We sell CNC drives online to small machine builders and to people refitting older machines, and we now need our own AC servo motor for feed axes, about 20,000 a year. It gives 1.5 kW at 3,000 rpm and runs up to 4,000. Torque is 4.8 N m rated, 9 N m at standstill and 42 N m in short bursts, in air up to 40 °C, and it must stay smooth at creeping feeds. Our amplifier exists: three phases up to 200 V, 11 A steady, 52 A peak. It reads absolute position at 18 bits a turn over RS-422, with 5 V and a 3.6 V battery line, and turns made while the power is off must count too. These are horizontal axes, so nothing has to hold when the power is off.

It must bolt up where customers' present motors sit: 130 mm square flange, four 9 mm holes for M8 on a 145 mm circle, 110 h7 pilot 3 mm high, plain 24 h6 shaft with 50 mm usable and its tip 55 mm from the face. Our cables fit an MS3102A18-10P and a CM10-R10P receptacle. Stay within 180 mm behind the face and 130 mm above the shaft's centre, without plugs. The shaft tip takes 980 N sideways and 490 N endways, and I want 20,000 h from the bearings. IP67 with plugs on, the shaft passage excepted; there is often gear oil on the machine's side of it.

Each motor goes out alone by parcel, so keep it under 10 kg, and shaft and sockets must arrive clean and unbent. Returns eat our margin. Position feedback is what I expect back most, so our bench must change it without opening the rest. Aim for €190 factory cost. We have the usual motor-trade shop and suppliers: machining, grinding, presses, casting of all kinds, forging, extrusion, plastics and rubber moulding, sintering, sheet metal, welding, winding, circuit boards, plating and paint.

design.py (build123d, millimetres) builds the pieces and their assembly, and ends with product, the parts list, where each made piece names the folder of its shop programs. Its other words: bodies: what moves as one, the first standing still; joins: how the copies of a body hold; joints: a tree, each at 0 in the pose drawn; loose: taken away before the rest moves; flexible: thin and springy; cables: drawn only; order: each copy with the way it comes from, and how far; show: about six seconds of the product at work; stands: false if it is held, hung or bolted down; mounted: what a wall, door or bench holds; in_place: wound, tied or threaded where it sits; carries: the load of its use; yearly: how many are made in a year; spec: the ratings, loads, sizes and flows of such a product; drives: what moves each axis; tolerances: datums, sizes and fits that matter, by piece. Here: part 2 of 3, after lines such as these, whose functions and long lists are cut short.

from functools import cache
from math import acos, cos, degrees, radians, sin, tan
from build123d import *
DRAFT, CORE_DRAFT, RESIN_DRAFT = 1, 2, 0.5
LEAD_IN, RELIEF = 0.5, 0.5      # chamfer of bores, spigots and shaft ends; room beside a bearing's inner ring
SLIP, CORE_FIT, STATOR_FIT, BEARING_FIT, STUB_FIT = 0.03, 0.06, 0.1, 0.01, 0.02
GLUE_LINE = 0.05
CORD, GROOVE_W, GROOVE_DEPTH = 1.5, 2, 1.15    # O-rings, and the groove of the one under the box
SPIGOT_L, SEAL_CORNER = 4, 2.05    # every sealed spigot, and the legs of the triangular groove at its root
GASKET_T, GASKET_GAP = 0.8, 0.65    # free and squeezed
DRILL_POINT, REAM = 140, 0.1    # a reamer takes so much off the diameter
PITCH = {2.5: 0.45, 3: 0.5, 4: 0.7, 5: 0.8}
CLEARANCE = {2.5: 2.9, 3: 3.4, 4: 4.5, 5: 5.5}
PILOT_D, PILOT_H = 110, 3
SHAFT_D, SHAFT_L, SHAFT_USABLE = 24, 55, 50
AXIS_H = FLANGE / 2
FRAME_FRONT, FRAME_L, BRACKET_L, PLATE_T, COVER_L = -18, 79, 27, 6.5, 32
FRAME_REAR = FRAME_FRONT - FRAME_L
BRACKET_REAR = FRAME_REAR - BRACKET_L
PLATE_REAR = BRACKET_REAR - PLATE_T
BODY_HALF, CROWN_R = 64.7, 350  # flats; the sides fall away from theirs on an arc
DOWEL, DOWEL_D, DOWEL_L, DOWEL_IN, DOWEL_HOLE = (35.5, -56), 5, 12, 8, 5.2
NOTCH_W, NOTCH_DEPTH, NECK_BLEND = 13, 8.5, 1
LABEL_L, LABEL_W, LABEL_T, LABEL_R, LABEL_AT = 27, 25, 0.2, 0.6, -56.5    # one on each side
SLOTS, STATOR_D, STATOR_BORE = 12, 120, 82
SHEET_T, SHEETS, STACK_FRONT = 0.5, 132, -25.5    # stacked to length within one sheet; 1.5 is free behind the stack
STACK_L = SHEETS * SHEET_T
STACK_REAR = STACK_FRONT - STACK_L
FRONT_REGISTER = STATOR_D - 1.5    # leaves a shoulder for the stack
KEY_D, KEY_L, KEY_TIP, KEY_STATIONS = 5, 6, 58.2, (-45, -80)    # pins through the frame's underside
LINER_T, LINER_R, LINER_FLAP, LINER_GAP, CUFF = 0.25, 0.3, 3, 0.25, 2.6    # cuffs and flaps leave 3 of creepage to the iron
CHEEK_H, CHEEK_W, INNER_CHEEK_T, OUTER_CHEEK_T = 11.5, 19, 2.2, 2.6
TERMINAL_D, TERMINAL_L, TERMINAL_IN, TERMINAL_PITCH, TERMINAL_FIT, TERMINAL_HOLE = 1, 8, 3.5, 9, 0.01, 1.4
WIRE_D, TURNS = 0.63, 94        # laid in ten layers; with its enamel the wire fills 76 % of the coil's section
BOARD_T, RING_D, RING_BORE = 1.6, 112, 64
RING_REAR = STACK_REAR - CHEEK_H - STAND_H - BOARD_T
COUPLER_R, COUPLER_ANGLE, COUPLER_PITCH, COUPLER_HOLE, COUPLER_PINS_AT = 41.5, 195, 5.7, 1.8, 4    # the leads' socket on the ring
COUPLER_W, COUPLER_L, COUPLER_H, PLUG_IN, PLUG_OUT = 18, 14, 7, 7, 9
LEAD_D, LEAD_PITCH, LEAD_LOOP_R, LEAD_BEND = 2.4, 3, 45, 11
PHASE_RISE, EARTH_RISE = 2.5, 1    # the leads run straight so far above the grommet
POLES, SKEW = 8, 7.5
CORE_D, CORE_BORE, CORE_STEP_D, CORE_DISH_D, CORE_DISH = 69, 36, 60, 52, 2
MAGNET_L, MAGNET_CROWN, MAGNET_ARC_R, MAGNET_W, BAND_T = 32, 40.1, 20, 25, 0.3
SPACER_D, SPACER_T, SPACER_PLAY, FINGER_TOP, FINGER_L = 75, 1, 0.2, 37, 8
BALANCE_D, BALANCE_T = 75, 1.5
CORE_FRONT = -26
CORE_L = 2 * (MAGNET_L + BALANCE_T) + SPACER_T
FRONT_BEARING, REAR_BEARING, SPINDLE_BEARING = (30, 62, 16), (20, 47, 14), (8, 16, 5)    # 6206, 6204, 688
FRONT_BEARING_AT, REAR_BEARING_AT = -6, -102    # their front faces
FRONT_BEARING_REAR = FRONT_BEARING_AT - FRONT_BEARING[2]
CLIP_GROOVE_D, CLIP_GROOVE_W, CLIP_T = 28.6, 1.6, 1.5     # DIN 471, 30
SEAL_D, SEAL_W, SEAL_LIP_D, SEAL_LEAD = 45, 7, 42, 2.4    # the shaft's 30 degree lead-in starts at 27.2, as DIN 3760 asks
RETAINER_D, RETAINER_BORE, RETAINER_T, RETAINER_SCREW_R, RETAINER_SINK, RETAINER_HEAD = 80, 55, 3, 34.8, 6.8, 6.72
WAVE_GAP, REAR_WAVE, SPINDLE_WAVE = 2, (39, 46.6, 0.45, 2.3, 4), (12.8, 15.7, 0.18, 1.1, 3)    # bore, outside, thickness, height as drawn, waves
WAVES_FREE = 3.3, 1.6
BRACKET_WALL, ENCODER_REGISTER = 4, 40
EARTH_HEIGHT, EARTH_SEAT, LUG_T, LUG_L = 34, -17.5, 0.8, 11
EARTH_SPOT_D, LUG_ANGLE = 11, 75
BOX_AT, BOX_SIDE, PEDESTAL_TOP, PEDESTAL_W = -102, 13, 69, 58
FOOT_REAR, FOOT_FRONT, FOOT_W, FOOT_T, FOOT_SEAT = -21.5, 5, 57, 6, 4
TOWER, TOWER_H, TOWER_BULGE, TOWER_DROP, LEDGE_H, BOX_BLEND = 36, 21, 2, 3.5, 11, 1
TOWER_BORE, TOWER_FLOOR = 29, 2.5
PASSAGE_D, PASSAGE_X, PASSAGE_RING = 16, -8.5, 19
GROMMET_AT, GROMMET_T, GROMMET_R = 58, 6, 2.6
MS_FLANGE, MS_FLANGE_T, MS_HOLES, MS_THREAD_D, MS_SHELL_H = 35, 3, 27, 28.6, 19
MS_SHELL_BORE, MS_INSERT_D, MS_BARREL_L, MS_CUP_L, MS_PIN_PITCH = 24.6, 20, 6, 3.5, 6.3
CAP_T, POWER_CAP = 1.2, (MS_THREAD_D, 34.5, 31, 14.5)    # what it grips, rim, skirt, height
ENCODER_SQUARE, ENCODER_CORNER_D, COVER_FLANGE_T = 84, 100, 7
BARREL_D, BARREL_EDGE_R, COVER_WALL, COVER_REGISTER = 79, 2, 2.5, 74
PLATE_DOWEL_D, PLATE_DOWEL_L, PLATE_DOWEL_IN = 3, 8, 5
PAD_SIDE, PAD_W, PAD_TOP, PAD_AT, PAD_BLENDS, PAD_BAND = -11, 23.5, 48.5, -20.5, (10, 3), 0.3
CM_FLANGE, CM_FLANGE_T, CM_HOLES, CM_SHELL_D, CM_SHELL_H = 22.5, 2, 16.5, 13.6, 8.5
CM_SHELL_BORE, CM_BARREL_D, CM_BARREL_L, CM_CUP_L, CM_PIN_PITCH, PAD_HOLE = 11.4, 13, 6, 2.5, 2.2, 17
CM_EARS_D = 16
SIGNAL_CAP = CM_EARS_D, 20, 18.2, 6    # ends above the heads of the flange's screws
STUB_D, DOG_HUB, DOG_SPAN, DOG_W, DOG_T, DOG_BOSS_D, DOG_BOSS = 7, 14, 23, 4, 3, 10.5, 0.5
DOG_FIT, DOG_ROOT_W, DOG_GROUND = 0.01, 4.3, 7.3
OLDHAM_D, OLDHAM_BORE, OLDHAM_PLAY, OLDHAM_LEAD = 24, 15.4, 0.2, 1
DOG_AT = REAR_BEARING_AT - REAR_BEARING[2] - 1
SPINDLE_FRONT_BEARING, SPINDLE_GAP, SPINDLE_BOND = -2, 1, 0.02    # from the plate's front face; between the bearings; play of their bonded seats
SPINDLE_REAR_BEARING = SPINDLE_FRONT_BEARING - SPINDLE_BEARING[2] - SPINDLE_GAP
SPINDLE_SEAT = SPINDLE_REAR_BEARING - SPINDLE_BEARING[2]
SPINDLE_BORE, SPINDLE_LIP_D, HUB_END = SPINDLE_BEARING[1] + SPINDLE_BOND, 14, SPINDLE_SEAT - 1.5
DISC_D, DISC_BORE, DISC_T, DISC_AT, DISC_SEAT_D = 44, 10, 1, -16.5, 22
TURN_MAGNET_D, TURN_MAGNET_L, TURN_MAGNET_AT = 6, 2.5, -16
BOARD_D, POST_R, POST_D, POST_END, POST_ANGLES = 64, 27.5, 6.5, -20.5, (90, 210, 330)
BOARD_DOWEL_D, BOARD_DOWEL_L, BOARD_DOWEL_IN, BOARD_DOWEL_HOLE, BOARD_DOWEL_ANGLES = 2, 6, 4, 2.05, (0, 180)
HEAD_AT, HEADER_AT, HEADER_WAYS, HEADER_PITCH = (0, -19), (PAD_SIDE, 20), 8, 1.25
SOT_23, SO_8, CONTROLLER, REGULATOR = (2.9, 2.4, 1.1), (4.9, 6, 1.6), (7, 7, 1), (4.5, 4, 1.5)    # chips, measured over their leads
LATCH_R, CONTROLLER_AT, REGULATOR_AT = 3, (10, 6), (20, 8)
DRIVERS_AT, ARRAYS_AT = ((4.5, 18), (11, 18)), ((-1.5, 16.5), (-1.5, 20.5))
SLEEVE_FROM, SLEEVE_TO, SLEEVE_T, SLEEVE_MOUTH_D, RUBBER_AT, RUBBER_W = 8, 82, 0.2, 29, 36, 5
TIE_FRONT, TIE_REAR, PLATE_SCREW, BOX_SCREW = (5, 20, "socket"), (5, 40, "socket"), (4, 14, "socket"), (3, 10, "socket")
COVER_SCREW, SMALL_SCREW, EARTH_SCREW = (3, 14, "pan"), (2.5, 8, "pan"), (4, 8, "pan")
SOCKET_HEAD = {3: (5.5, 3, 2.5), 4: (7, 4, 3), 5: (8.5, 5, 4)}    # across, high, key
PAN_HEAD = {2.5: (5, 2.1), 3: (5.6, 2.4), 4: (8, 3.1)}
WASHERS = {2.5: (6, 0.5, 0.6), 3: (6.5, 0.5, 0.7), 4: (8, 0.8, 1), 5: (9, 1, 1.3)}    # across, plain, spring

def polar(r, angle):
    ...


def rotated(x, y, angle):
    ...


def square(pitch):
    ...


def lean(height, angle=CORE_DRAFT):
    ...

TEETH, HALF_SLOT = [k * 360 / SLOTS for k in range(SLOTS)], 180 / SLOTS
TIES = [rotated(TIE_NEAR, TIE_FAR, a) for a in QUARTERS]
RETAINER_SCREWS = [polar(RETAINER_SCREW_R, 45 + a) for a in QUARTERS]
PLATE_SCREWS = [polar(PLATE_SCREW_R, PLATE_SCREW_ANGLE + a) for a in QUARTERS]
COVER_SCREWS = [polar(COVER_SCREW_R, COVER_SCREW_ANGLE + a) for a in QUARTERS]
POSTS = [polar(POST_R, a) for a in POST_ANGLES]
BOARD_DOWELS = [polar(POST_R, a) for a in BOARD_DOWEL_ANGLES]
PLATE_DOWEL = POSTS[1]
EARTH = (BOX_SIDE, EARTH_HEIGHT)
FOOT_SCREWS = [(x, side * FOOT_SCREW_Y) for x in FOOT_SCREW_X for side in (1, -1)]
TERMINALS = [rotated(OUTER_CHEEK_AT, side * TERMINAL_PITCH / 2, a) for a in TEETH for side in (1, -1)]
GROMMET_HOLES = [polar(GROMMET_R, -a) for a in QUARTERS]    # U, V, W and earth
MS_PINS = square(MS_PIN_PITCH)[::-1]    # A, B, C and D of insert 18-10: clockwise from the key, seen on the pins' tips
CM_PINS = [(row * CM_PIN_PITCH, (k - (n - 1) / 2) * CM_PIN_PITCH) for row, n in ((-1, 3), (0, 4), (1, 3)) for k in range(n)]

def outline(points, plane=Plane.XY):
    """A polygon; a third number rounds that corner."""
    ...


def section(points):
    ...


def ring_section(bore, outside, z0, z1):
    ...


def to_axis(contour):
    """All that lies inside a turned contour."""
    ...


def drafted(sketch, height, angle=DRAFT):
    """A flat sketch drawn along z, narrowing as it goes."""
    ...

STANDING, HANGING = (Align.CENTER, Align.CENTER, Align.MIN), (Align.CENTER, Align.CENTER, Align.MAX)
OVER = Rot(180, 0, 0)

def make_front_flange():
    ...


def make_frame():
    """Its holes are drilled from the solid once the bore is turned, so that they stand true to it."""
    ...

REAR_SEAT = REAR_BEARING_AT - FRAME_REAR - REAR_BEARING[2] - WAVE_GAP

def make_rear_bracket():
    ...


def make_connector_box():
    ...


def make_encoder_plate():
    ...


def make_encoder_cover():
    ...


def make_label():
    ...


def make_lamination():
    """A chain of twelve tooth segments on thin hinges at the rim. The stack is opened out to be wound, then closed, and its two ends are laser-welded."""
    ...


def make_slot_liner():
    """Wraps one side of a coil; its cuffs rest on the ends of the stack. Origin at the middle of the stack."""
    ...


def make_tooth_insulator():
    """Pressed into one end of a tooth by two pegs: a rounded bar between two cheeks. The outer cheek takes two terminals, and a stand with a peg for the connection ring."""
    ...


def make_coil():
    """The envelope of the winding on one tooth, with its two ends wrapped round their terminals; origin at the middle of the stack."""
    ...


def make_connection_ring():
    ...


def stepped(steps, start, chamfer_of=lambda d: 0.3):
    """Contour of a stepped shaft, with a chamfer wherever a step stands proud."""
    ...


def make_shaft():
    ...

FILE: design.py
CORE_OUTSIDE = stepped([(CORE_STEP_D - 2 * GLUE_LINE, -BALANCE_T), (CORE_D, BALANCE_T - CORE_L), (CORE_STEP_D - 2 * GLUE_LINE, -CORE_L)], 0)
CORE_INSIDE = [(CORE_DISH_D / 2, -CORE_L), (CORE_DISH_D / 2 - CORE_DISH, CORE_DISH - CORE_L), (CORE_BORE / 2 + LEAD_IN, CORE_DISH - CORE_L), (CORE_BORE / 2, CORE_DISH + LEAD_IN - CORE_L),
               (CORE_BORE / 2, -LEAD_IN), (CORE_BORE / 2 + LEAD_IN, 0)]


def make_rotor_core():
    with BuildPart() as core:
        revolve(section(CORE_OUTSIDE + CORE_INSIDE), Axis.Z)
    return core.part


def make_magnet():
    """A loaf, thinner at its edges than at its crown, against cogging."""
    with BuildPart() as magnet:
        with BuildSketch():
            with Locations((MAGNET_CROWN - MAGNET_ARC_R, 0)):
                Circle(MAGNET_ARC_R)
            Rectangle(2 * MAGNET_CROWN + 2, MAGNET_W, mode=Mode.INTERSECT)
            Circle(CORE_D / 2 + GLUE_LINE, mode=Mode.SUBTRACT)
        extrude(amount=-MAGNET_L)
    return magnet.part


def make_magnet_spacer():
    """Lies between the two rows. Its fingers stand between the magnets and set their pitch, and the skew from one side to the other."""
    def flank(r):
        return (r * sin(radians(180 / POLES)) - MAGNET_W / 2 - SPACER_PLAY / 4) / cos(radians(180 / POLES))
    root = (CORE_D + SPACER_PLAY) / 2
    finger = outline([(root, -flank(root)), (FINGER_TOP, -flank(FINGER_TOP), 0.3), (FINGER_TOP, flank(FINGER_TOP), 0.3), (root, flank(root))])
    with BuildPart() as spacer:
        add(plain_ring(2 * root, SPACER_D, -SPACER_T))
        for z, way, skew in ((0, 1, 0), (-SPACER_T, -1, SKEW)):
            with Locations((0, 0, z)), PolarLocations(0, POLES, skew + 180 / POLES):
                add(drafted(finger, way * FINGER_L, RESIN_DRAFT + 0.1))
    return spacer.part


def make_magnet_band():
    """Glass tape, drawn tight over the crowns of one row."""
    with BuildSketch() as centres:
        RegularPolygon(MAGNET_CROWN - MAGNET_ARC_R, POLES)
    with BuildPart() as band:
        with BuildSketch():
            offset(centres.sketch, MAGNET_ARC_R + BAND_T, mode=Mode.ADD)
            offset(centres.sketch, MAGNET_ARC_R, mode=Mode.SUBTRACT)
        extrude(amount=-MAGNET_L)
    return band.part


def plain_ring(bore, outside, height):
    with BuildPart() as ring:
        revolve(ring_section(bore, outside, 0, height), Axis.Z)
    return ring.part


def make_balance_plate():
    return plain_ring(CORE_STEP_D, BALANCE_D, BALANCE_T)


def make_bearing_retainer():
    with BuildPart() as retainer:
        add(plain_ring(RETAINER_BORE, RETAINER_D, RETAINER_T))
        with Locations([Pos(*p) * OVER for p in RETAINER_SCREWS]):
            CounterSinkHole(CLEARANCE[3] / 2, RETAINER_SINK / 2, counter_sink_angle=90)
    return retainer.part


# ---- Oldham coupling and encoder
SPINDLE_DOG_AT = BRACKET_REAR + SPINDLE_FRONT_BEARING
OLDHAM_L = DOG_AT - SPINDLE_DOG_AT - 2 * (DOG_BOSS + OLDHAM_PLAY)
SPINDLE_FRONT = SPINDLE_FRONT_BEARING + DOG_BOSS + DOG_T
SPINDLE_STEPS = [(STUB_D + STUB_FIT, SPINDLE_FRONT_BEARING - 0.2), (SPINDLE_BEARING[0] - SPINDLE_BOND, SPINDLE_SEAT), (DISC_BORE, HUB_END - 0.5), (DISC_SEAT_D, DISC_AT), (DISC_BORE - 2 * GLUE_LINE, DISC_AT - 1.5)]


def dog_outline():
    with BuildSketch() as sketch:
        Rectangle(DOG_SPAN, DOG_ROOT_W)
        fillet(sketch.vertices(), 0.5)
        Circle(DOG_HUB / 2)
        fillet([v for v in sketch.vertices() if abs(Vector(v).length - DOG_HUB / 2) < 0.01], 0.5)
    return sketch.sketch


def dog_blank():
    with BuildPart() as dog:
        extrude(Pos(0, 0, DOG_BOSS) * dog_outline(), DOG_T)
        revolve(to_axis([(DOG_BOSS_D / 2, 0), (DOG_BOSS_D / 2 + DOG_BOSS, DOG_BOSS)]), Axis.Z)
        Hole(STUB_D / 2 - REAM)
    return dog.part


def make_coupling_dog():
    """Reamed for its stub. Its flanks are ground a hundredth wider than the ring's slots: no backlash, and about 35 N to push together."""
    with BuildPart() as dog:
        add(dog_blank())
        revolve(to_axis([(STUB_D / 2 + 0.3, 0), (STUB_D / 2, 0.3), (STUB_D / 2, DOG_BOSS + DOG_T)]), Axis.Z, mode=Mode.SUBTRACT)
        with GridLocations(2 * DOG_GROUND + DOG_HUB, DOG_W + DOG_FIT + DOG_HUB, 2, 2):
            Box(DOG_HUB, DOG_HUB, DOG_HUB, mode=Mode.SUBTRACT)
    return dog.part


def ring_blank():
    slope = lean(OLDHAM_L, RESIN_DRAFT + 0.1)
    with BuildPart() as ring:
        revolve(section([(OLDHAM_BORE / 2, 0), (OLDHAM_D / 2, 0), (OLDHAM_D / 2 - slope, OLDHAM_L), (OLDHAM_BORE / 2 + slope, OLDHAM_L)]), Axis.Z)
    return ring.part


def make_coupling_ring():
    """The chamfered mouths of its slots centre it, and turn a dog in from 4.5 degrees off."""
    side = [(DOG_W / 2 + OLDHAM_LEAD, 0), (DOG_W / 2, OLDHAM_LEAD), (DOG_W / 2, DOG_T)]
    slot = side + [(-x, z) for x, z in side[::-1]]
    with BuildPart() as ring:
        add(ring_blank())
        extrude(outline(slot, Plane.XZ), OLDHAM_D, both=True, mode=Mode.SUBTRACT)
        extrude(outline([(y, OLDHAM_L - z) for y, z in slot], Plane.YZ), OLDHAM_D, both=True, mode=Mode.SUBTRACT)
    return ring.part


def make_encoder_spindle():
    end = SPINDLE_STEPS[-1][1]
    with BuildPart() as spindle:
        revolve(to_axis(stepped(SPINDLE_STEPS, SPINDLE_FRONT)), Axis.Z)
        with Locations((0, 0, end)):
            Cylinder(TURN_MAGNET_D / 2 + GLUE_LINE, TURN_MAGNET_AT - end, align=STANDING, mode=Mode.SUBTRACT)
    return spindle.part


def make_encoder_board():
    """Its top faces the cover's end."""
    with BuildPart() as board:
        Cylinder(BOARD_D / 2, BOARD_T, align=STANDING)
        with Locations([(-x, y) for x, y in POSTS]):
            Hole(2.7 / 2)
        with Locations([(-x, y) for x, y in BOARD_DOWELS]):
            Hole(BOARD_DOWEL_HOLE / 2)
    return board.part


# ---- Bought pieces
def make_code_disc():
    return plain_ring(DISC_BORE, DISC_D, -DISC_T)


def make_read_head():
    """Lamp and photodiodes side by side in one chip, which looks at the disc from 1.5 away; z = 0 is the board."""
    with BuildPart() as head:
        Box(6, 5, 1.5, align=STANDING)
        fillet(head.edges().filter_by(Axis.Z), 0.3)
    return head.part


def make_chip(length, width, height):
    """The outline of its package; z = 0 is the board."""
    with BuildPart() as chip:
        Box(length, width, height, align=STANDING)
        chamfer(chip.edges().group_by(Axis.Z)[-1], 0.2)
    return chip.part


def make_spindle_spacer():
    return plain_ring(SPINDLE_BEARING[0] + SLIP, DISC_BORE, SPINDLE_GAP)


def make_turn_magnet():
    with BuildPart() as magnet:
        Cylinder(TURN_MAGNET_D / 2, TURN_MAGNET_L, align=HANGING)
    return magnet.part


def make_lead_socket():
    """Right-angle header; z = 0 is the board, its mouth looks along +y, and a key and a ramp for the latch lie off its middle and on its back."""
    with BuildPart() as socket:
        Box(COUPLER_W, COUPLER_L, COUPLER_H, align=STANDING)
        with Locations((0, COUPLER_L / 2, COUPLER_H / 2)):
            Box(COUPLER_W - 2, 2 * PLUG_IN, COUPLER_H - 2, mode=Mode.SUBTRACT)
        with Locations((COUPLER_PITCH / 2, 0, 1)):
            Box(0.8, COUPLER_L, 1, align=STANDING)
        ramp = [(COUPLER_L / 2 - 1, COUPLER_H), (COUPLER_L / 2 - 3, COUPLER_H + 0.8), (COUPLER_L / 2 - 3, COUPLER_H)]
        extrude(outline(ramp, Plane.YZ), 1.5, both=True)
        with Locations([(k * COUPLER_PITCH, -COUPLER_PINS_AT) for k in (1, 0, -1)]):
            Box(1.1, 1.1, BOARD_T + 0.6, align=HANGING)
    return socket.part


def make_lead_plug():
    """Lies as it sits in its socket."""
    mouth = COUPLER_L / 2
    with BuildPart() as plug:
        with Locations((0, mouth, COUPLER_H / 2)):
            Box(COUPLER_W - 2 + SLIP, PLUG_IN, COUPLER_H - 2, align=(Align.CENTER, Align.MAX, Align.CENTER))
            Box(COUPLER_W - 2 + SLIP, PLUG_OUT, COUPLER_H - 1, align=(Align.CENTER, Align.MIN, Align.CENTER))
        with Locations((COUPLER_PITCH / 2, 0, 1)):
            Box(1, COUPLER_L, 1.1, align=STANDING, mode=Mode.SUBTRACT)
        latch = [(mouth + 5, -0.5), (mouth + 5, 1.8), (mouth - 5, 1.8), (mouth - 5, 1), (mouth - 3.1, 0.4), (mouth - 3.1, 1), (mouth + 3.5, 1), (mouth + 3.5, -0.5)]
        extrude(outline([(y, COUPLER_H + z) for y, z in latch], Plane.YZ), 2, both=True)
    return plug.part


def make_lead_grommet():
    with BuildPart() as grommet:
        Cylinder(PASSAGE_D / 2, GROMMET_T, align=STANDING)
        chamfer(grommet.edges().filter_by(GeomType.CIRCLE), 0.5)
        with Locations(GROMMET_HOLES):
            Hole(LEAD_D / 2)
    return grommet.part


def make_board_header():
    """Side entry, its mouth toward +y."""
    with BuildPart() as header:
        Box((HEADER_WAYS - 1) * HEADER_PITCH + 4.5, 4, 4.3, align=STANDING)
        with Locations((0, 1, 0.5)):
            Box((HEADER_WAYS - 1) * HEADER_PITCH + 2.5, 4, 3.2, align=STANDING, mode=Mode.SUBTRACT)
        with Locations((4, 0.5, 0.5)):
            Box(0.6, 3, 0.5, align=STANDING)
    return header.part


def make_harness_plug():
    with BuildPart() as plug:
        with Locations((0, 1.85, 0.5)):
            Box((HEADER_WAYS - 1) * HEADER_PITCH + 2.5 + SLIP, 5.7, 3.2, align=STANDING)
        with Locations((4, 0.5, 0.5)):
            Box(0.7, 3.1, 0.55, align=STANDING, mode=Mode.SUBTRACT)
    return plug.part


def race_sizes(bore, outside):
    """Radius of the inner ring's land, depth of its raceway, radius of the corners."""
    depth = outside - bore
    return (bore + 0.32 * depth) / 2, 0.04 * depth, round(0.035 * depth, 1)


def make_inner_ring(bore, outside, width):
    land, race, corner = race_sizes(bore, outside)
    with BuildPart() as ring:
        revolve(section([(bore / 2, 0, corner), (land, 0), (land, 0.25 * width), (land - race, 0.4 * width), (land - race, 0.6 * width), (land, 0.75 * width), (land, width), (bore / 2, width, corner)]), Axis.Z)
    return ring.part


def make_outer_ring(bore, outside, width):
    """With the balls, which run in the inner ring's raceway, and the seals, which stand back from the faces."""
    land, race, corner = race_sizes(bore, outside)
    seal, inner = (outside - 0.3 * (outside - bore)) / 2, land + 0.02
    with BuildPart() as ring:
        revolve(section([(inner, 0.3), (seal, 0.3), (seal, 0), (outside / 2, 0, corner), (outside / 2, width, corner), (seal, width), (seal, width - 0.3), (inner, width - 0.3),
                         (inner, 0.75 * width), (inner - race, 0.6 * width), (inner - race, 0.4 * width), (inner, 0.25 * width)]), Axis.Z)
    return ring.part


def make_circlip(seat, back, thickness, eye_at):
    """Open toward +x, with two eyes for the pliers."""
    with BuildPart() as clip:
        with BuildSketch():
            Circle(max(seat, back) / 2)
            Circle(min(seat, back) / 2, mode=Mode.SUBTRACT)
            with PolarLocations(eye_at, 2, -11, 44):
                Circle(abs(seat / 2 - eye_at) - 0.05)
                Circle(thickness / 2, mode=Mode.SUBTRACT)
            Rectangle(seat, thickness / 2, align=(Align.MIN, Align.CENTER), mode=Mode.SUBTRACT)
        extrude(amount=thickness)
    return clip.part


def make_wave_washer(bore, outside, thickness, height, waves):
    """Drawn as fitted, a little into its two seats."""
    def wave(d):
        return Edge.make_spline([(*polar(d / 2, a), (height - thickness) / 2 * cos(radians(waves * a)) - thickness / 2) for a in range(0, 360, 10)], periodic=True)
    with BuildPart() as washer:
        add(Solid.extrude(Face.make_surface_from_curves(wave(bore), wave(outside)), (0, 0, thickness)))
    return washer.part


def make_oil_seal():
    """Its open side and sprung lip face +z, the machine's oil; its back, with a second lip and grease between the two, stands on z = 0. The rubber jacket is 0.2 over its bore."""
    r, shaft = SEAL_D / 2, (FRONT_BEARING[0] - SLIP) / 2
    with BuildPart() as seal:
        revolve(section([(shaft + 1, 0), (r + 0.1, 0, 0.5), (r + 0.1, SEAL_W, 0.4), (r - 1.6, SEAL_W), (r - 1.6, 1.8), (shaft + 2.4, 1.8), (shaft + 2.6, 6), (shaft + 0.8, 6), (shaft - 0.2, 4.8),
                         (shaft + 0.9, 2), (shaft - 0.1, 0.8)]), Axis.Z)
    return seal.part


def make_o_ring(bore):
    with BuildPart() as ring:
        Torus((bore + CORD) / 2, CORD / 2)
    return ring.part


def make_dowel(d, length):
    with BuildPart() as dowel:
        Cylinder(d / 2, length, align=STANDING)
        chamfer(dowel.edges().filter_by(GeomType.CIRCLE), min(0.3, d / 5))
    return dowel.part


def washer_height(screw):
    return sum(WASHERS[screw[0]][1:])


def make_retainer_screw():
    """ISO 10642 M3 x 10; the origin is the middle of its head's top."""
    with BuildPart() as screw:
        revolve(to_axis([(RETAINER_HEAD / 2, 0), (1.5, 1.5 - RETAINER_HEAD / 2), (1.5, -9.7), (1.2, -10)]), Axis.Z)
        with BuildSketch():
            RegularPolygon(1, 6, major_radius=False)
        extrude(amount=-1.1, mode=Mode.SUBTRACT)
    return screw.part


def make_screw(d, length, head):
    """With captive washers, the origin is under the plain one."""
    across, plain, spring = WASHERS[d]
    under = plain + spring
    with BuildPart() as screw:
        revolve(to_axis([(d / 2, under), (d / 2, under - length + 0.12 * d), (0.38 * d, under - length)]), Axis.Z)
        if head == "socket":
            size, high, key = SOCKET_HEAD[d]
            revolve(to_axis([(size / 2 - 0.15, under), (size / 2, under + 0.15), (size / 2, under + high, 0.1 * d)]), Axis.Z)
            with BuildSketch(Plane.XY.offset(under + high)):
                RegularPolygon(key / 2, 6, major_radius=False)
            extrude(amount=-0.55 * high, mode=Mode.SUBTRACT)
            # Straight knurl
            with Locations((0, 0, under)), PolarLocations(size / 2, 18):
                Box(0.2, 0.2, 0.8 * high, rotation=(0, 0, 45), align=STANDING, mode=Mode.SUBTRACT)
        else:
            size, high = PAN_HEAD[d]
            revolve(to_axis([(size / 2 - 0.15, under), (size / 2, under + 0.15), (size / 2, under + high, 0.55 * high)]), Axis.Z)
            for plane in (Plane.XZ, Plane.YZ):
                recess = [(-0.5 * d, under + high), (-0.15 * d, under + 0.4 * high), (0.15 * d, under + 0.4 * high), (0.5 * d, under + high)]
                extrude(outline(recess, plane), 0.1 * d, both=True, mode=Mode.SUBTRACT)
        Cylinder(across / 2, plain, align=STANDING)
        revolve(to_axis([(size / 2 - 0.1, plain), (size / 2 + 0.1, plain + spring / 2), (size / 2 - 0.1, under)]), Axis.Z)
        # The split of the spring washer
        with Locations((d / 2 + 0.1, 0, plain)):
            Box(d, 0.1 * d, spring, align=(Align.MIN, Align.CENTER, Align.MIN), mode=Mode.SUBTRACT)
    return screw.part


def make_earth_lug():
    """Ring terminal, its crimp barrel along +x."""
    with BuildPart() as lug:
        with BuildSketch():
            Circle(4.2)
            Rectangle(8, 4, align=(Align.MIN, Align.CENTER))
            Circle(4.3 / 2, mode=Mode.SUBTRACT)
        extrude(amount=LUG_T)
        with BuildSketch(Plane.YZ.offset(LUG_L - 5)):
            with Locations((0, 2)):
                Circle(2.2)
                Circle(1.1, mode=Mode.SUBTRACT)
        extrude(amount=5)
    return lug.part


def connector_flange(side, holes, screw, bore, thickness):
    with BuildPart() as flange:
        with BuildSketch():
            RectangleRounded(side, side, (side - holes) / 2 - 1)
            with Locations(square(holes)):
                Circle(CLEARANCE[screw] / 2, mode=Mode.SUBTRACT)
            Circle(bore / 2, mode=Mode.SUBTRACT)
        extrude(amount=thickness)
    return flange.part


def make_power_gasket():
    return connector_flange(MS_FLANGE, MS_HOLES, 3, TOWER_BORE, GASKET_T)


def make_encoder_gasket():
    return connector_flange(CM_FLANGE, CM_HOLES, 2.5, PAD_HOLE, GASKET_T)


def make_power_receptacle():
    """Shell size 18, thread 1 1/8-18 UNEF, with its key."""
    r, top, bore, insert = MS_THREAD_D / 2, MS_FLANGE_T + MS_SHELL_H, MS_SHELL_BORE / 2, MS_INSERT_D / 2
    with BuildPart() as shell:
        add(connector_flange(MS_FLANGE, MS_HOLES, 3, MS_INSERT_D, MS_FLANGE_T))
        revolve(section([(insert, -MS_BARREL_L), (insert + 2, -MS_BARREL_L), (insert + 2, 1), (r - 0.8, 1), (r - 0.8, 5), (r, 5.8), (r, top - 0.8), (r - 0.8, top), (bore + 0.3, top), (bore, top - 0.3), (bore, 6), (insert, 6)]), Axis.Z)
        with Locations((bore, 0, 6)):
            Box(2.4, 2, MS_SHELL_H - 5, align=STANDING)
    return shell.part


def contact_insert(d, bottom, top, pins, pin_d):
    """Tight in its shell and on its pins."""
    with BuildPart() as insert:
        with Locations((0, 0, bottom)):
            Cylinder((d + SLIP) / 2, top - bottom, align=STANDING)
        with Locations(pins):
            Hole((pin_d - SLIP) / 2)
    return insert.part


def make_power_insert():
    """Its face has a raised rim, and a collar round each pin."""
    with BuildPart() as insert:
        add(contact_insert(MS_INSERT_D, -MS_BARREL_L, 6, MS_PINS, 3.4))
        with Locations((0, 0, 6)):
            add(plain_ring(MS_INSERT_D - 2, MS_INSERT_D - 0.2, 0.8))
            with Locations(MS_PINS):
                add(plain_ring(3.5, 5, 1.5))
    return insert.part


def make_power_pin():
    """Size 12 contact with its solder cup."""
    cup = -MS_BARREL_L - MS_CUP_L
    with BuildPart() as pin:
        revolve(to_axis([(1.2, 18, 1.1), (1.2, 7), (1.7, 7), (1.7, cup)]), Axis.Z)
    return pin.part


def make_encoder_receptacle():
    r, top, bore, insert = CM_SHELL_D / 2, CM_FLANGE_T + CM_SHELL_H, CM_SHELL_BORE / 2, CM_SHELL_BORE / 2 - 0.7
    with BuildPart() as shell:
        add(connector_flange(CM_FLANGE, CM_HOLES, 2.5, 2 * insert, CM_FLANGE_T))
        revolve(section([(insert, -CM_BARREL_L), (CM_BARREL_D / 2, -CM_BARREL_L), (CM_BARREL_D / 2, 1), (r, 1), (r, top - 0.4), (r - 0.4, top), (bore + 0.3, top), (bore, top - 0.3), (bore, 3), (insert, 3)]), Axis.Z)
        # Two ramped ears for the plug's latch
        for angle in (-35, 145):
            revolve(Rot(0, 0, angle) * section([(r - 0.5, top - 4), (CM_EARS_D / 2, top - 4), (CM_EARS_D / 2, top - 2.8), (r - 0.5, top - 0.6)]), Axis.Z, 55)
        with Locations((0, bore, 3)):
            Box(1.2, 1.2, CM_SHELL_H - 2.5, align=STANDING)
    return shell.part


def make_encoder_insert():
    return contact_insert(CM_SHELL_BORE - 1.4, -CM_BARREL_L, 3, CM_PINS, 1.2)


def make_encoder_pin():
    with BuildPart() as pin:
        revolve(to_axis([(0.4, 8, 0.3), (0.4, 3), (0.6, 3), (0.6, -CM_BARREL_L - CM_CUP_L)]), Axis.Z)
    return pin.part


def make_dust_cap(across, rim_d, skirt_d, height):
    """z = 0 rests on the receptacle's rim."""
    grip, end = across / 2 - 0.02, CAP_T - height
    with BuildPart() as cap:
        revolve(to_axis([(rim_d / 2, CAP_T, 0.4), (rim_d / 2, 0, 0.4), (skirt_d / 2, 0), (skirt_d / 2 - 0.2, end, 0.3), (grip + 0.4, end), (grip, end + 1), (grip, 0)]), Axis.Z)
        with Locations((0, 0, CAP_T)):
            Cylinder(1.5, 0.3, align=HANGING, mode=Mode.SUBTRACT)
    return cap.part


def make_shaft_sleeve():
    """A film tube, gathered onto the shaft under the rubber band."""
    r = SHAFT_D / 2
    inside = [(r + 2, SLEEVE_FROM), (r + 1.2, RUBBER_AT - 6), (r, RUBBER_AT - 0.5), (r, RUBBER_AT + RUBBER_W + 0.5), (r + 1.2, RUBBER_AT + RUBBER_W + 5), (SLEEVE_MOUTH_D / 2, SLEEVE_TO)]
    with BuildPart() as sleeve:
        revolve(section(inside + [(x + SLEEVE_T, z) for x, z in inside[::-1]]), Axis.Z)
    return sleeve.part


def make_rubber_band():
    r = SHAFT_D / 2 + SLEEVE_T
    with BuildPart() as band:
        revolve(section([(r, 0), (r + 2, 0, 0.7), (r + 2, RUBBER_W, 0.7), (r, RUBBER_W)]), Axis.Z)
    return band.part


# ---- Places in the product
def on_axis(station, turn=0, at=(0, 0)):
    return Plane((0, 0, AXIS_H), x_dir=(0, 1, 0), z_dir=(1, 0, 0)).location * Pos(*at, station) * Rot(0, 0, turn)


def point(station, at=(0, 0)):
    return [station, at[0], AXIS_H + at[1]]


def on_spigot(face, way):
    return on_axis(face + way * SEAL_SEAT)


def seated(bore):
    """Bore of an O-ring as it lies in the groove at the root of that spigot."""
    return bore + 2 * SEAL_SEAT - CORD


SEAL_SEAT = SEAL_CORNER * (1 - sin(radians(45)))
BOX = Pos(BOX_AT, BOX_SIDE, AXIS_H + PEDESTAL_TOP)
POWER = BOX * Pos(0, 0, TOWER_H + GASKET_GAP)
SIGNAL = Pos(PLATE_REAR + PAD_AT, PAD_SIDE, AXIS_H + PAD_TOP + GASKET_GAP)
BOARD_AT = BRACKET_REAR + POST_END
HEADER = on_axis(BOARD_AT - BOARD_T, at=HEADER_AT) * OVER
COUPLER = on_axis(RING_REAR, COUPLER_ANGLE) * Pos(COUPLER_R, 0) * OVER
STACK_MIDDLE, RETAINER_REAR = STACK_FRONT - STACK_L / 2, FRONT_BEARING_REAR - RETAINER_T
ROWS = [(CORE_FRONT - BALANCE_T - k * (MAGNET_L + SPACER_T), k * SKEW) for k in (0, 1)]

if __name__ == "__main__":
    lamination, liner, insulator, coil = make_lamination(), make_slot_liner(), make_tooth_insulator(), make_coil()
    magnet, band, balance_plate, dog = make_magnet(), make_magnet_band(), make_balance_plate(), make_coupling_dog()

    spindle_inner, spindle_outer = make_inner_ring(*SPINDLE_BEARING), make_outer_ring(*SPINDLE_BEARING)
    spindle_bearings = [on_axis(BRACKET_REAR + z - SPINDLE_BEARING[2]) for z in (SPINDLE_FRONT_BEARING, SPINDLE_REAR_BEARING)]
    dowel, key_pin, board_dowel = make_dowel(DOWEL_D, DOWEL_L), make_dowel(KEY_D, KEY_L), make_dowel(BOARD_DOWEL_D, BOARD_DOWEL_L)
    terminal, power_pin, encoder_pin, label = make_dowel(TERMINAL_D, TERMINAL_L), make_power_pin(), make_encoder_pin(), make_label()
    tie_front, tie_rear, plate_screw, box_screw = make_screw(*TIE_FRONT), make_screw(*TIE_REAR), make_screw(*PLATE_SCREW), make_screw(*BOX_SCREW)
    cover_screw, small_screw, retainer_screw = make_screw(*COVER_SCREW), make_screw(*SMALL_SCREW), make_retainer_screw()
    turn_latch, surge_array, line_driver = make_chip(*SOT_23), make_chip(*SOT_23), make_chip(*SO_8)
    assembly = Compound(children=[
        on_axis(0) * make_front_flange(),  # Front flange-1
        on_axis(FRAME_FRONT) * make_frame(),  # Frame-1
        on_axis(FRAME_REAR) * make_rear_bracket(),  # Rear bracket-1
        BOX * make_connector_box(),  # Connector box-1
        on_axis(BRACKET_REAR) * make_encoder_plate(),  # Encoder plate-1
        on_axis(PLATE_REAR) * make_encoder_cover(),  # Encoder cover-1
        *[Pos(LABEL_AT, side * BODY_HALF, AXIS_H) * Rot(-90 * side, 0, 0) * label for side in (-1, 1)],  # Label
        *[on_axis(STACK_FRONT - (k + 1) * SHEET_T) * lamination for k in range(SHEETS)],  # Lamination
        *[on_axis(STACK_MIDDLE, a) * side * liner for side in (Rot(), OVER) for a in TEETH],  # Slot liner
        *[on_axis(STACK_FRONT, a) * insulator for a in TEETH],  # Tooth insulator
        *[on_axis(STACK_REAR, a) * OVER * insulator for a in TEETH],  # Tooth insulator
        *[on_axis(STACK_REAR - CHEEK_H + TERMINAL_IN - TERMINAL_L, at=p) * terminal for p in TERMINALS],  # Terminal pin
        *[on_axis(STACK_MIDDLE, a) * coil for a in TEETH],  # Coil
        on_axis(RING_REAR) * make_connection_ring(),  # Connection ring-1
        COUPLER * make_lead_socket(),  # Lead socket-1
        COUPLER * make_lead_plug(),  # Lead plug-1
        BOX * Pos(PASSAGE_X, 0, GROMMET_AT - PEDESTAL_TOP) * make_lead_grommet(),  # Lead grommet-1
        *[Pos(z, 0, AXIS_H - KEY_TIP - KEY_L) * key_pin for z in KEY_STATIONS],  # Key pin
        on_axis(0) * make_shaft(),  # Shaft-1
        on_axis(CORE_FRONT) * make_rotor_core(),  # Rotor core-1
        on_axis(ROWS[0][0] - MAGNET_L) * make_magnet_spacer(),  # Magnet spacer-1
        *[on_axis(z, skew + k * 360 / POLES) * magnet for z, skew in ROWS for k in range(POLES)],  # Magnet
        *[on_axis(z, skew) * band for z, skew in ROWS],  # Magnet band
        *[on_axis(z) * balance_plate for z in (CORE_FRONT - BALANCE_T, CORE_FRONT - CORE_L)],  # Balance plate
        on_axis(FRONT_BEARING_REAR) * make_inner_ring(*FRONT_BEARING),  # Front bearing inner-1
        on_axis(FRONT_BEARING_REAR) * make_outer_ring(*FRONT_BEARING),  # Front bearing outer-1
        on_axis(REAR_BEARING_AT - REAR_BEARING[2]) * make_inner_ring(*REAR_BEARING),  # Rear bearing inner-1
        on_axis(REAR_BEARING_AT - REAR_BEARING[2]) * make_outer_ring(*REAR_BEARING),  # Rear bearing outer-1
        on_axis(RETAINER_REAR) * make_bearing_retainer(),  # Bearing retainer-1
        on_axis(FRONT_BEARING_AT) * make_circlip(CLIP_GROOVE_D, 35, CLIP_T, 16.8),  # Shaft circlip-1
        on_axis(FRAME_REAR + REAR_SEAT + WAVE_GAP / 2) * make_wave_washer(*REAR_WAVE),  # Wave washer-1
        on_axis(PILOT_H - SEAL_W) * make_oil_seal(),  # Oil seal-1
        on_axis(DOG_AT) * OVER * dog,  # Coupling dog-1
        on_axis(SPINDLE_DOG_AT, 90) * dog,  # Coupling dog-2
        on_axis(SPINDLE_DOG_AT + DOG_BOSS + OLDHAM_PLAY) * make_coupling_ring(),  # Coupling ring-1
        on_axis(BRACKET_REAR) * make_encoder_spindle(),  # Encoder spindle-1
        *[place * spindle_inner for place in spindle_bearings],  # Spindle bearing inner
        *[place * spindle_outer for place in spindle_bearings],  # Spindle bearing outer
        on_axis(BRACKET_REAR + SPINDLE_REAR_BEARING) * make_spindle_spacer(),  # Spindle spacer-1
        on_axis(BRACKET_REAR + SPINDLE_REAR_BEARING + SPINDLE_GAP / 2) * make_wave_washer(*SPINDLE_WAVE),  # Spindle spring-1
        on_axis(BRACKET_REAR + TURN_MAGNET_AT) * make_turn_magnet(),  # Turn magnet-1
        on_axis(BRACKET_REAR + DISC_AT) * make_code_disc(),  # Code disc-1
        on_axis(BOARD_AT) * Rot(0, 180, 0) * make_encoder_board(),  # Encoder board-1
        on_axis(BOARD_AT, at=HEAD_AT) * make_read_head(),  # Read head-1
        *[on_axis(BOARD_AT, a, polar(LATCH_R, a)) * turn_latch for a in (0, 90)],  # Turn latch
        on_axis(BOARD_AT - BOARD_T, at=CONTROLLER_AT) * OVER * make_chip(*CONTROLLER),  # Board controller-1
        on_axis(BOARD_AT - BOARD_T, at=REGULATOR_AT) * OVER * make_chip(*REGULATOR),  # Board regulator-1
        *[on_axis(BOARD_AT - BOARD_T, at=p) * OVER * line_driver for p in DRIVERS_AT],  # Line driver
        *[on_axis(BOARD_AT - BOARD_T, at=p) * OVER * surge_array for p in ARRAYS_AT],  # Surge array
        HEADER * make_board_header(),  # Board header-1
        HEADER * make_harness_plug(),  # Harness plug-1
        on_spigot(FRAME_FRONT, -1) * make_o_ring(seated(FRONT_REGISTER)),  # Flange O-ring-1
        on_spigot(FRAME_REAR, 1) * make_o_ring(seated(STATOR_D)),  # Bracket O-ring-1
        on_spigot(BRACKET_REAR, 1) * make_o_ring(seated(ENCODER_REGISTER)),  # Plate O-ring-1
        on_spigot(PLATE_REAR, -1) * make_o_ring(seated(COVER_REGISTER)),  # Cover O-ring-1
        BOX * Pos(PASSAGE_X, 0, -GROOVE_DEPTH / 2) * make_o_ring(PASSAGE_RING),  # Box O-ring-1
        POWER * Pos(0, 0, -(GASKET_T + GASKET_GAP) / 2) * make_power_gasket(),  # Power gasket-1
        POWER * make_power_receptacle(),  # Power receptacle-1
        POWER * make_power_insert(),  # Power insert-1
        *[POWER * Pos(*p) * power_pin for p in MS_PINS],  # Power pin
        SIGNAL * Pos(0, 0, -(GASKET_T + GASKET_GAP) / 2) * make_encoder_gasket(),  # Encoder gasket-1
        SIGNAL * make_encoder_receptacle(),  # Encoder receptacle-1
        SIGNAL * make_encoder_insert(),  # Encoder insert-1
        *[SIGNAL * Pos(*p) * encoder_pin for p in CM_PINS],  # Encoder pin
        on_axis(FRAME_REAR + EARTH_SEAT, LUG_ANGLE, EARTH) * make_earth_lug(),  # Earth lug-1
        on_axis(FRAME_REAR + EARTH_SEAT + LUG_T, at=EARTH) * make_screw(*EARTH_SCREW),  # Earth screw-1
        *[on_axis(z, at=DOWEL) * dowel for z in (FRAME_FRONT - DOWEL_IN, FRAME_REAR + DOWEL_IN - DOWEL_L)],  # Frame dowel
        on_axis(BRACKET_REAR - PLATE_DOWEL_IN, at=PLATE_DOWEL) * make_dowel(PLATE_DOWEL_D, PLATE_DOWEL_L),  # Plate dowel-1
        *[on_axis(BOARD_AT + BOARD_DOWEL_IN - BOARD_DOWEL_L, at=p) * board_dowel for p in BOARD_DOWELS],  # Board dowel
        *[on_axis(RETAINER_REAR + (RETAINER_SINK - RETAINER_HEAD) / 2, at=p) * OVER * retainer_screw for p in RETAINER_SCREWS],  # Retainer screw
        *[on_axis(-NOTCH_DEPTH, at=p) * tie_front for p in TIES],  # Flange screw
        *[on_axis(BRACKET_REAR, at=p) * OVER * tie_rear for p in TIES],  # Bracket screw
        *[on_axis(PLATE_REAR, at=p) * OVER * plate_screw for p in PLATE_SCREWS],  # Plate screw
        *[on_axis(PLATE_REAR - COVER_FLANGE_T, at=p) * OVER * cover_screw for p in COVER_SCREWS],  # Cover screw
        *[BOX * Pos(*p, FOOT_SEAT) * box_screw for p in FOOT_SCREWS],  # Box screw
        *[POWER * Pos(*p, MS_FLANGE_T) * box_screw for p in square(MS_HOLES)],  # Box screw
        *[SIGNAL * Pos(*p, CM_FLANGE_T) * small_screw for p in square(CM_HOLES)],  # Small screw
        *[on_axis(BOARD_AT - BOARD_T, at=p) * OVER * small_screw for p in POSTS],  # Small screw
        POWER * Pos(0, 0, MS_FLANGE_T + MS_SHELL_H) * make_dust_cap(*POWER_CAP),  # Dust cap-1
        SIGNAL * Pos(0, 0, CM_FLANGE_T + CM_SHELL_H) * make_dust_cap(*SIGNAL_CAP),  # Encoder cap-1
        on_axis(0) * make_shaft_sleeve(),  # Shaft sleeve-1
        on_axis(RUBBER_AT) * make_rubber_band(),  # Rubber band-1
    ])


def copies(name, first, last):
    return [f"{name}-{k}" for k in range(first, last + 1)]


def made(name, material, finish):
    return {name: {"folder": name.lower().replace(" ", "_"), "material": material, "finish": finish}}


def sems(screw):
    d, length, head = screw
    return {"bought": f"{head} head screw M{d}x{length} with captive spring and plain washers", "material": "steel", "finish": "nickel",
            "threads": [{"male": True, "d": d, "pitch": PITCH[d], "from": [0, 0, 0], "to": [0, 0, washer_height(screw) - length]}]}


def wire(d, colour, *way):
    return {"d": d, "finish": f"{colour} plastic", "through": [["frame", list(place), list(heading)] for place, heading in way]}


def step(names, way, travel):
    return {"put": names if isinstance(names, list) else [names], "from": way, "travel": travel}


def fit(d, z, size, angle=0):
    """The tolerance of a round face about its piece's z."""
    return {"at": [*polar(d / 2, angle), z], "size": size}


def standard_fit(d, z, nominal, limits):
    """The same, with limits that count from the standard's size."""
    return fit(d, z, [round(nominal + limit - d, 3) for limit in limits])


FRONT, REAR, ABOVE, BELOW = [1, 0, 0], [-1, 0, 0], [0, 0, 1], [0, 0, -1]
BLACK = "#16161a paint"
MS_NAME, CM_NAME = "receptacle MS3102A18-10P, 4 pins, 23 A 500 V", "receptacle CM10-R10P, 10 pins, 3 A"
FRONT_BEARING_NAME = "ball bearing 6206-2RS, 30 x 62 x 16"
LAMINATIONS, MAGNETS, COILS = copies("Lamination", 1, SHEETS), copies("Magnet", 1, 2 * POLES), copies("Coil", 1, SLOTS)
LINERS, INSULATORS, PINS = (copies(name, 1, 2 * SLOTS) for name in ("Slot liner", "Tooth insulator", "Terminal pin"))
TURN_LATCHES, REAR_CHIPS = copies("Turn latch", 1, 2), ["Board controller-1", "Board regulator-1", *copies("Line driver", 1, 2), *copies("Surge array", 1, 2)]
HARNESS_NAME = f"latching harness connector, {HEADER_WAYS} ways at {HEADER_PITCH}, 1 A, for 105 C"
COUPLER_NAME, PLUG_WAY = "keyed power connector, 3 ways at 5.7, 23 A 600 V", [0, *rotated(0, -1, COUPLER_ANGLE)]
CUPS = [(BOX_AT + x, BOX_SIDE + y, POWER.position.Z - MS_BARREL_L - MS_CUP_L) for x, y in MS_PINS]
HARNESS = (("green", 10), ("brown", 7), ("yellow", 6), ("white", 2), ("blue", 1), ("black", 5), ("red", 8), ("orange", 4))    # colour and pin of each way
HARNESS_TURN, HARNESS_R = -10, 4.5


def round_hub(r, angle, station=RING_REAR - COUPLER_H / 2):
    """A point of a lead's loop, and its heading there."""
    return point(station, polar(r, angle)), [0, *rotated(0, -1, angle)]


def in_passage(k, height):
    return (BOX * Pos(PASSAGE_X, 0, height - PEDESTAL_TOP) * Pos(*GROMMET_HOLES[k])).position, ABOVE


def up_to_cup(k, rise):
    """Through its own hole in the grommet, which grips it, then in two even bends clear over the edge of the box's floor."""
    start, cup = in_passage(k, GROMMET_AT + GROMMET_T + rise)[0], Vector(CUPS[k])
    chord = (cup - start).normalized()
    return [in_passage(k, GROMMET_AT), (start, ABOVE), ((start + cup) / 2, chord * 2 * chord.Z - Vector(ABOVE)), (cup, ABOVE)]


def phase_lead(k, colour):
    """From the plug, a quarter turn round the hub: slack enough to plug in while the bracket stands 35 off, turned a little toward the socket."""
    r, bend = LEAD_LOOP_R + (1 - k) * LEAD_PITCH, LEAD_BEND - (1 - k) * LEAD_PITCH
    leaves = degrees(acos((BOX_SIDE + GROMMET_HOLES[k][1] - bend) / (r + bend)))
    plug = (COUPLER * Pos((1 - k) * COUPLER_PITCH, COUPLER_L / 2 + PLUG_OUT, COUPLER_H / 2)).position, PLUG_WAY
    hole = in_passage(k, polar(r + bend, leaves)[1])
    return wire(LEAD_D, colour, plug, round_hub(r, 135), round_hub(r, leaves, hole[0].X), hole, *up_to_cup(k, PHASE_RISE)[1:])


def earth_lead():
    barrel = (on_axis(FRAME_REAR + EARTH_SEAT, LUG_ANGLE, EARTH) * Pos(LUG_L, 0, 2)).position, [0, *polar(1, LUG_ANGLE)]
    return wire(LEAD_D, "green", barrel, *up_to_cup(3, EARTH_RISE))


def signal_wire(way, colour, pin):
    """From one way of the plug, in a loop that lets the cover be held aside, to a pin of the encoder receptacle."""
    x, y, z = (HEADER * Pos(((HEADER_WAYS - 1) / 2 - way) * HEADER_PITCH, 4.7, 2.1)).position
    down, back, turn = x - 0.6, x - 0.6 - 2 * HARNESS_R, AXIS_H + HARNESS_TURN
    return wire(0.9, colour, ((x, y, z), BELOW), ((down, y, turn), BELOW), ((down - HARNESS_R, y, turn - HARNESS_R), REAR), ((back, y, turn), ABOVE), ((back, y, z), ABOVE),
                ((SIGNAL * Pos(*CM_PINS[pin - 1], -CM_BARREL_L - CM_CUP_L)).position, ABOVE))


product = {
    "name": "AC servo motor, 130 mm flange, 1.5 kW",
    "yearly": 20000,
    "pieces": {
        **made("Front flange", "aluminium A380", BLACK),
        **made("Frame", "aluminium 6063-T6", BLACK),
        **made("Rear bracket", "aluminium A380", BLACK),
        **made("Connector box", "aluminium A380", BLACK),
        **made("Encoder plate", "aluminium A380", "aluminium"),
        **made("Encoder cover", "aluminium A380", "#202126 paint"),
        **made("Label", "PET", "#c9cbcc plastic"),
        **made("Lamination", "electrical steel M400-50A", "steel"),
        **made("Tooth insulator", "PPS-GF40", "#e3d7b4 plastic"),
        **made("Connection ring", "FR4", "green plastic"),
        **made("Shaft", "steel C45", "steel"),
        **made("Rotor core", "steel C45", "steel"),
        **made("Magnet spacer", "PA6-GF30", "black plastic"),
        **made("Balance plate", "brass C260", "brass"),
        **made("Bearing retainer", "structural steel S355", "zinc steel"),
        **made("Coupling dog", "sintered steel", "steel"),
        **made("Coupling ring", "PPS-GF40", "black plastic"),    # it grows nearly as the dogs do; a sliding grade with PTFE
        **made("Encoder spindle", "stainless steel 303", "stainless steel"),
        **made("Encoder board", "FR4", "green plastic"),
        # Each coil is drawn as the envelope of its turns
        "Coil": {"bought": f"enamelled copper magnet wire {WIRE_D} mm class F, {TURNS} turns wound on the tooth", "material": "copper", "finish": "copper", "grams": 50},
        "Slot liner": {"bought": f"creased and cuffed polyester slot insulation film {LINER_T} mm, class F", "material": "PET", "finish": "white plastic", "grams": 0.8, "flexible": True},
        "Terminal pin": {"bought": f"knurled tinned brass terminal pin {TERMINAL_D} x {TERMINAL_L}", "material": "brass", "finish": "tin", "grams": 0.05},
        "Lead socket": {"bought": f"right-angle board header of a {COUPLER_NAME}", "material": "PA6-GF30", "finish": "black plastic", "grams": 2},
        "Lead plug": {"bought": f"latching crimp plug of a {COUPLER_NAME}", "material": "PA6", "finish": "white plastic", "grams": 2},
        "Lead grommet": {"bought": f"cable grommet insert {PASSAGE_D} x {GROMMET_T}, four holes of {LEAD_D}", "material": "silicone", "finish": "black rubber", "grams": 1.3},
        "Magnet": {"bought": "sintered NdFeB arc magnet N45SH, nickel plated", "material": "neodymium", "finish": "nickel", "grams": 29},
        "Magnet band": {"bought": "glass banding tape, epoxy impregnated", "material": "glass fibre", "finish": "#e6dfc0 plastic", "grams": 4},
        "Front bearing inner": {"bought": FRONT_BEARING_NAME, "material": "bearing steel", "finish": "steel", "grams": 60},
        "Front bearing outer": {"bought": FRONT_BEARING_NAME, "material": "bearing steel", "finish": "steel", "grams": 140},
        "Rear bearing inner": {"bought": "BEARING 6204"},
        "Rear bearing outer": {"bought": "BEARING 6204"},
        "Spindle bearing inner": {"bought": "BEARING 688"},
        "Spindle bearing outer": {"bought": "BEARING 688"},
        "Shaft circlip": {"bought": "circlip DIN 471 30 x 1.5", "material": "spring steel", "finish": "blackened steel", "flexible": True},
        "Spindle spacer": {"bought": "precision spacer ring 8 x 10 x 1", "material": "stainless steel", "finish": "stainless steel"},
        "Spindle spring": {"bought": f"wave spring washer for a 16 mm bearing, free height {WAVES_FREE[1]}, 15 N at {SPINDLE_GAP}", "material": "spring steel", "finish": "blackened steel", "flexible": True},
        "Wave washer": {"bought": f"wave spring washer for a 47 mm bearing, free height {WAVES_FREE[0]}, 130 N at {WAVE_GAP}", "material": "spring steel", "finish": "blackened steel", "flexible": True},
        "Oil seal": {"bought": "double-lip radial shaft seal TC 30 x 45 x 7", "material": "rubber FKM", "finish": "black rubber", "grams": 11},
        "Flange O-ring": {"bought": "ORING 117x1.5"},
        "Bracket O-ring": {"bought": "ORING 118x1.5"},
        "Plate O-ring": {"bought": "ORING 39x1.5"},
        "Cover O-ring": {"bought": "ORING 73x1.5"},
        "Box O-ring": {"bought": "ORING 19x1.5"},
        "Code disc": {"bought": "reflective glass code disc, 18 bit absolute", "material": "glass", "finish": "clear", "grams": 4},
        "Read head": {"bought": "reflective optical encoder chip 3.3 V with lamp and photodiode array, 18 bit, 105 C grade", "material": "epoxy", "finish": "black plastic", "grams": 0.1},
        "Turn latch": {"bought": "micropower magnetic latch SOT-23, 105 C grade", "material": "epoxy", "finish": "black plastic", "grams": 0.01},
        "Board controller": {"bought": "low-power microcontroller 7 x 7 with flash memory, 105 C grade", "material": "epoxy", "finish": "black plastic", "grams": 0.1},
        "Board regulator": {"bought": "3.3 V regulator SOT-89, 105 C grade", "material": "epoxy", "finish": "black plastic", "grams": 0.05},
        "Line driver": {"bought": "RS-422 line transceiver SO-8, one pair, 3.3 V, 105 C grade", "material": "epoxy", "finish": "black plastic", "grams": 0.08},
        "Surge array": {"bought": "TVS array SOT-23 for one RS-422 pair, 105 C grade", "material": "epoxy", "finish": "black plastic", "grams": 0.01},
        "Turn magnet": {"bought": f"NdFeB disc magnet {TURN_MAGNET_D} x {TURN_MAGNET_L}, N35SH, magnetised across", "material": "neodymium", "finish": "nickel", "grams": 0.5},
        "Board header": {"bought": f"side-entry board header of a {HARNESS_NAME}", "material": "PA6", "finish": "#e8e2d0 plastic", "grams": 0.3},
        "Harness plug": {"bought": f"keyed crimp plug of a {HARNESS_NAME}", "material": "PBT", "finish": "white plastic", "grams": 0.2},
        "Power gasket": {"bought": "flange gasket for MS shell size 18", "material": "rubber NBR", "finish": "black rubber"},
        "Power receptacle": {"bought": MS_NAME, "material": "aluminium", "finish": "#1d1e20 paint", "grams": 17},
        "Power insert": {"bought": MS_NAME, "material": "bakelite", "finish": "black plastic", "grams": 5},
        "Power pin": {"bought": MS_NAME, "material": "brass", "finish": "gold", "grams": 1.5},
        "Encoder gasket": {"bought": "flange gasket for CM10 receptacle", "material": "rubber NBR", "finish": "black rubber"},
        "Encoder receptacle": {"bought": CM_NAME, "material": "zinc", "finish": "nickel", "grams": 9},
        "Encoder insert": {"bought": CM_NAME, "material": "PBT", "finish": "black plastic", "grams": 1},
        "Encoder pin": {"bought": CM_NAME, "material": "brass", "finish": "gold", "grams": 0.1},
        "Earth lug": {"bought": "earth ring terminal M4 for 1.5 mm2", "material": "copper", "finish": "tin", "grams": 1},
        "Earth screw": sems(EARTH_SCREW),
        "Frame dowel": {"bought": f"ISO2338 {DOWEL_D}x{DOWEL_L}"},
        "Plate dowel": {"bought": f"ISO2338 {PLATE_DOWEL_D}x{PLATE_DOWEL_L}"},
        "Board dowel": {"bought": f"ISO2338 {BOARD_DOWEL_D}x{BOARD_DOWEL_L}"},
        "Key pin": {"bought": f"ISO2338 {KEY_D}x{KEY_L}"},    # set with sealant
        "Retainer screw": {"bought": "ISO10642 M3x10"},    # set with thread locker
        "Flange screw": sems(TIE_FRONT),
        "Bracket screw": sems(TIE_REAR),
        "Plate screw": sems(PLATE_SCREW),
        "Cover screw": sems(COVER_SCREW),
        "Box screw": sems(BOX_SCREW),
        "Small screw": sems(SMALL_SCREW),
        "Dust cap": {"bought": "connector dust cap EC-18", "material": "LDPE", "finish": "#c42530 plastic", "grams": 2.5},
        "Encoder cap": {"bought": f"push-on dust cap for {CM_EARS_D} mm", "material": "LDPE", "finish": "#c42530 plastic", "grams": 0.6},
        "Shaft sleeve": {"bought": "rust-inhibiting polyethylene film tube", "material": "LDPE", "finish": "clear", "grams": 1, "flexible": True},
        "Rubber band": {"bought": "rubber band", "material": "rubber NR", "finish": "#c9a227 rubber", "grams": 0.7},
    },
    "bodies": {
        "frame": ["Frame-1"],
        "rotor": ["Shaft-1", "Rotor core-1", "Magnet spacer-1", *MAGNETS, *copies("Magnet band", 1, 2), *copies("Balance plate", 1, 2), "Front bearing inner-1", "Rear bearing inner-1", "Shaft circlip-1",
                  *copies("Coupling dog", 1, 2), "Coupling ring-1", "Encoder spindle-1", *copies("Spindle bearing inner", 1, 2), "Spindle spacer-1", "Code disc-1", "Turn magnet-1"],
        "cap": ["Dust cap-1"],
        "signal_cap": ["Encoder cap-1"],
        "sleeve": ["Shaft sleeve-1", "Rubber band-1"],
    },
    "joins": [
        # The sheets are baked together by their bonding varnish
        *[[a, b, "glue"] for a, b in zip(LAMINATIONS, LAMINATIONS[1:])],
        # The frame is shrunk on at 160 C, 0.08 to 0.23 tight; above 85 C, where the lightest grip fades, the two key pins hold the stack without play, round and along the axis
        *[[a, "Frame-1", "press"] for a in LAMINATIONS],
        *[[a, LAMINATIONS[0 if k < SLOTS else -1], "press"] for k, a in enumerate(INSULATORS)],
        *[[COILS[k % SLOTS], a, "tie"] for k, a in enumerate(INSULATORS)],
        # The wound stator is soaked in varnish, which bonds the liners and their flaps
        *[[a, COILS[k % SLOTS], "glue"] for k, a in enumerate(LINERS)],
        *[[a, b, how] for k, a in enumerate(PINS) for b, how in ((INSULATORS[SLOTS + k // 2], "press"), (COILS[k // 2], "solder"), ("Connection ring-1", "solder"))],
        *[["Connection ring-1", a, "glue"] for a in INSULATORS[SLOTS:]],
        ["Lead socket-1", "Connection ring-1", "solder"],
        ["Lead plug-1", "Lead socket-1", "snap"],
        ["Lead grommet-1", "Rear bracket-1", "press"],
        ["Rotor core-1", "Shaft-1", "press"],    # shrunk on hot, before the magnets
        *[[a, "Rotor core-1", "glue"] for a in ["Magnet spacer-1", *MAGNETS, *copies("Balance plate", 1, 2)]],
        *[[f"Magnet band-{k // POLES + 1}", a, "glue"] for k, a in enumerate(MAGNETS)],
        ["Front bearing inner-1", "Shaft-1", "press"],
        ["Rear bearing inner-1", "Shaft-1", "press"],
        ["Shaft circlip-1", "Shaft-1", "snap"],
        ["Oil seal-1", "Front flange-1", "press"],
        ["Coupling dog-1", "Shaft-1", "press"],    # it is drawn off together with the rear bearing
        # The spindle slides through its bearings and their spacer, and the dog holds them to its shoulder; the spring between the outer rings sets the preload
        ["Coupling dog-2", "Encoder spindle-1", "press"],
        # All four rings are set in epoxy, cured at 80 C under that preload, so that the coupling's friction can neither shift nor tilt the spindle
        *[[a, "Encoder plate-1", "glue"] for a in copies("Spindle bearing outer", 1, 2)],
        *[[a, "Encoder spindle-1", "glue"] for a in copies("Spindle bearing inner", 1, 2)],
        ["Code disc-1", "Encoder spindle-1", "glue"],    # its track is centred to 0.003 under a camera, on the running spindle, before the glue is cured
        ["Turn magnet-1", "Encoder spindle-1", "glue"],
        ["Read head-1", "Encoder board-1", "solder"],
        *[[a, "Encoder board-1", "solder"] for a in TURN_LATCHES + REAR_CHIPS],
        ["Board header-1", "Encoder board-1", "solder"],
        ["Harness plug-1", "Board header-1", "press"],    # it latches
        # Inserts and pins come fixed in their receptacles, by shoulders and bonding
        *[[a, "Power insert-1", "press"] for a in ("Power receptacle-1", *copies("Power pin", 1, len(MS_PINS)))],
        *[[a, "Encoder insert-1", "press"] for a in ("Encoder receptacle-1", *copies("Encoder pin", 1, len(CM_PINS)))],
        # Dowels are a light drive fit by their m6 tolerance, and are shut in; drawn size on size
        *[[a, "Frame-1", "press"] for a in copies("Frame dowel", 1, 2) + copies("Key pin", 1, 2)],
        *[[a, "Encoder plate-1", "press"] for a in ("Plate dowel-1", *copies("Board dowel", 1, 2))],
        *[[a, "Frame-1", "glue"] for a in copies("Label", 1, 2)],
        ["Rubber band-1", "Shaft sleeve-1", "tie"],
    ],
    "joints": [
        {"name": "shaft", "type": "hinge", "on": "frame", "moves": "rotor", "at": point(0), "axis": FRONT},
        {"name": "cap", "type": "slide", "on": "frame", "moves": "cap", "at": list(POWER.position), "axis": ABOVE, "range": [0, 40], "loose": True},
        {"name": "signal_cap", "type": "slide", "on": "frame", "moves": "signal_cap", "at": list(SIGNAL.position), "axis": ABOVE, "range": [0, 40], "loose": True},
        {"name": "sleeve", "type": "slide", "on": "rotor", "moves": "sleeve", "at": point(RUBBER_AT), "axis": FRONT, "range": [0, 70], "loose": True},
    ],
    # With skew and saturation, and the magnets at 100 C: 0.87 N m/A, so 4.8 N m at 5.5 A, 9 N m within 11 A and 42 N m within 52 A.
    # The back voltage is 160 V at 3000 rpm; from 3500 to 4000 rpm the amplifier weakens the field.
    "drives": [{"joint": "shaft", "by": ["Lamination-33", "Magnet-1"], "rated": 4.8, "peak": 42, "speed": 24000, "brake": False}],
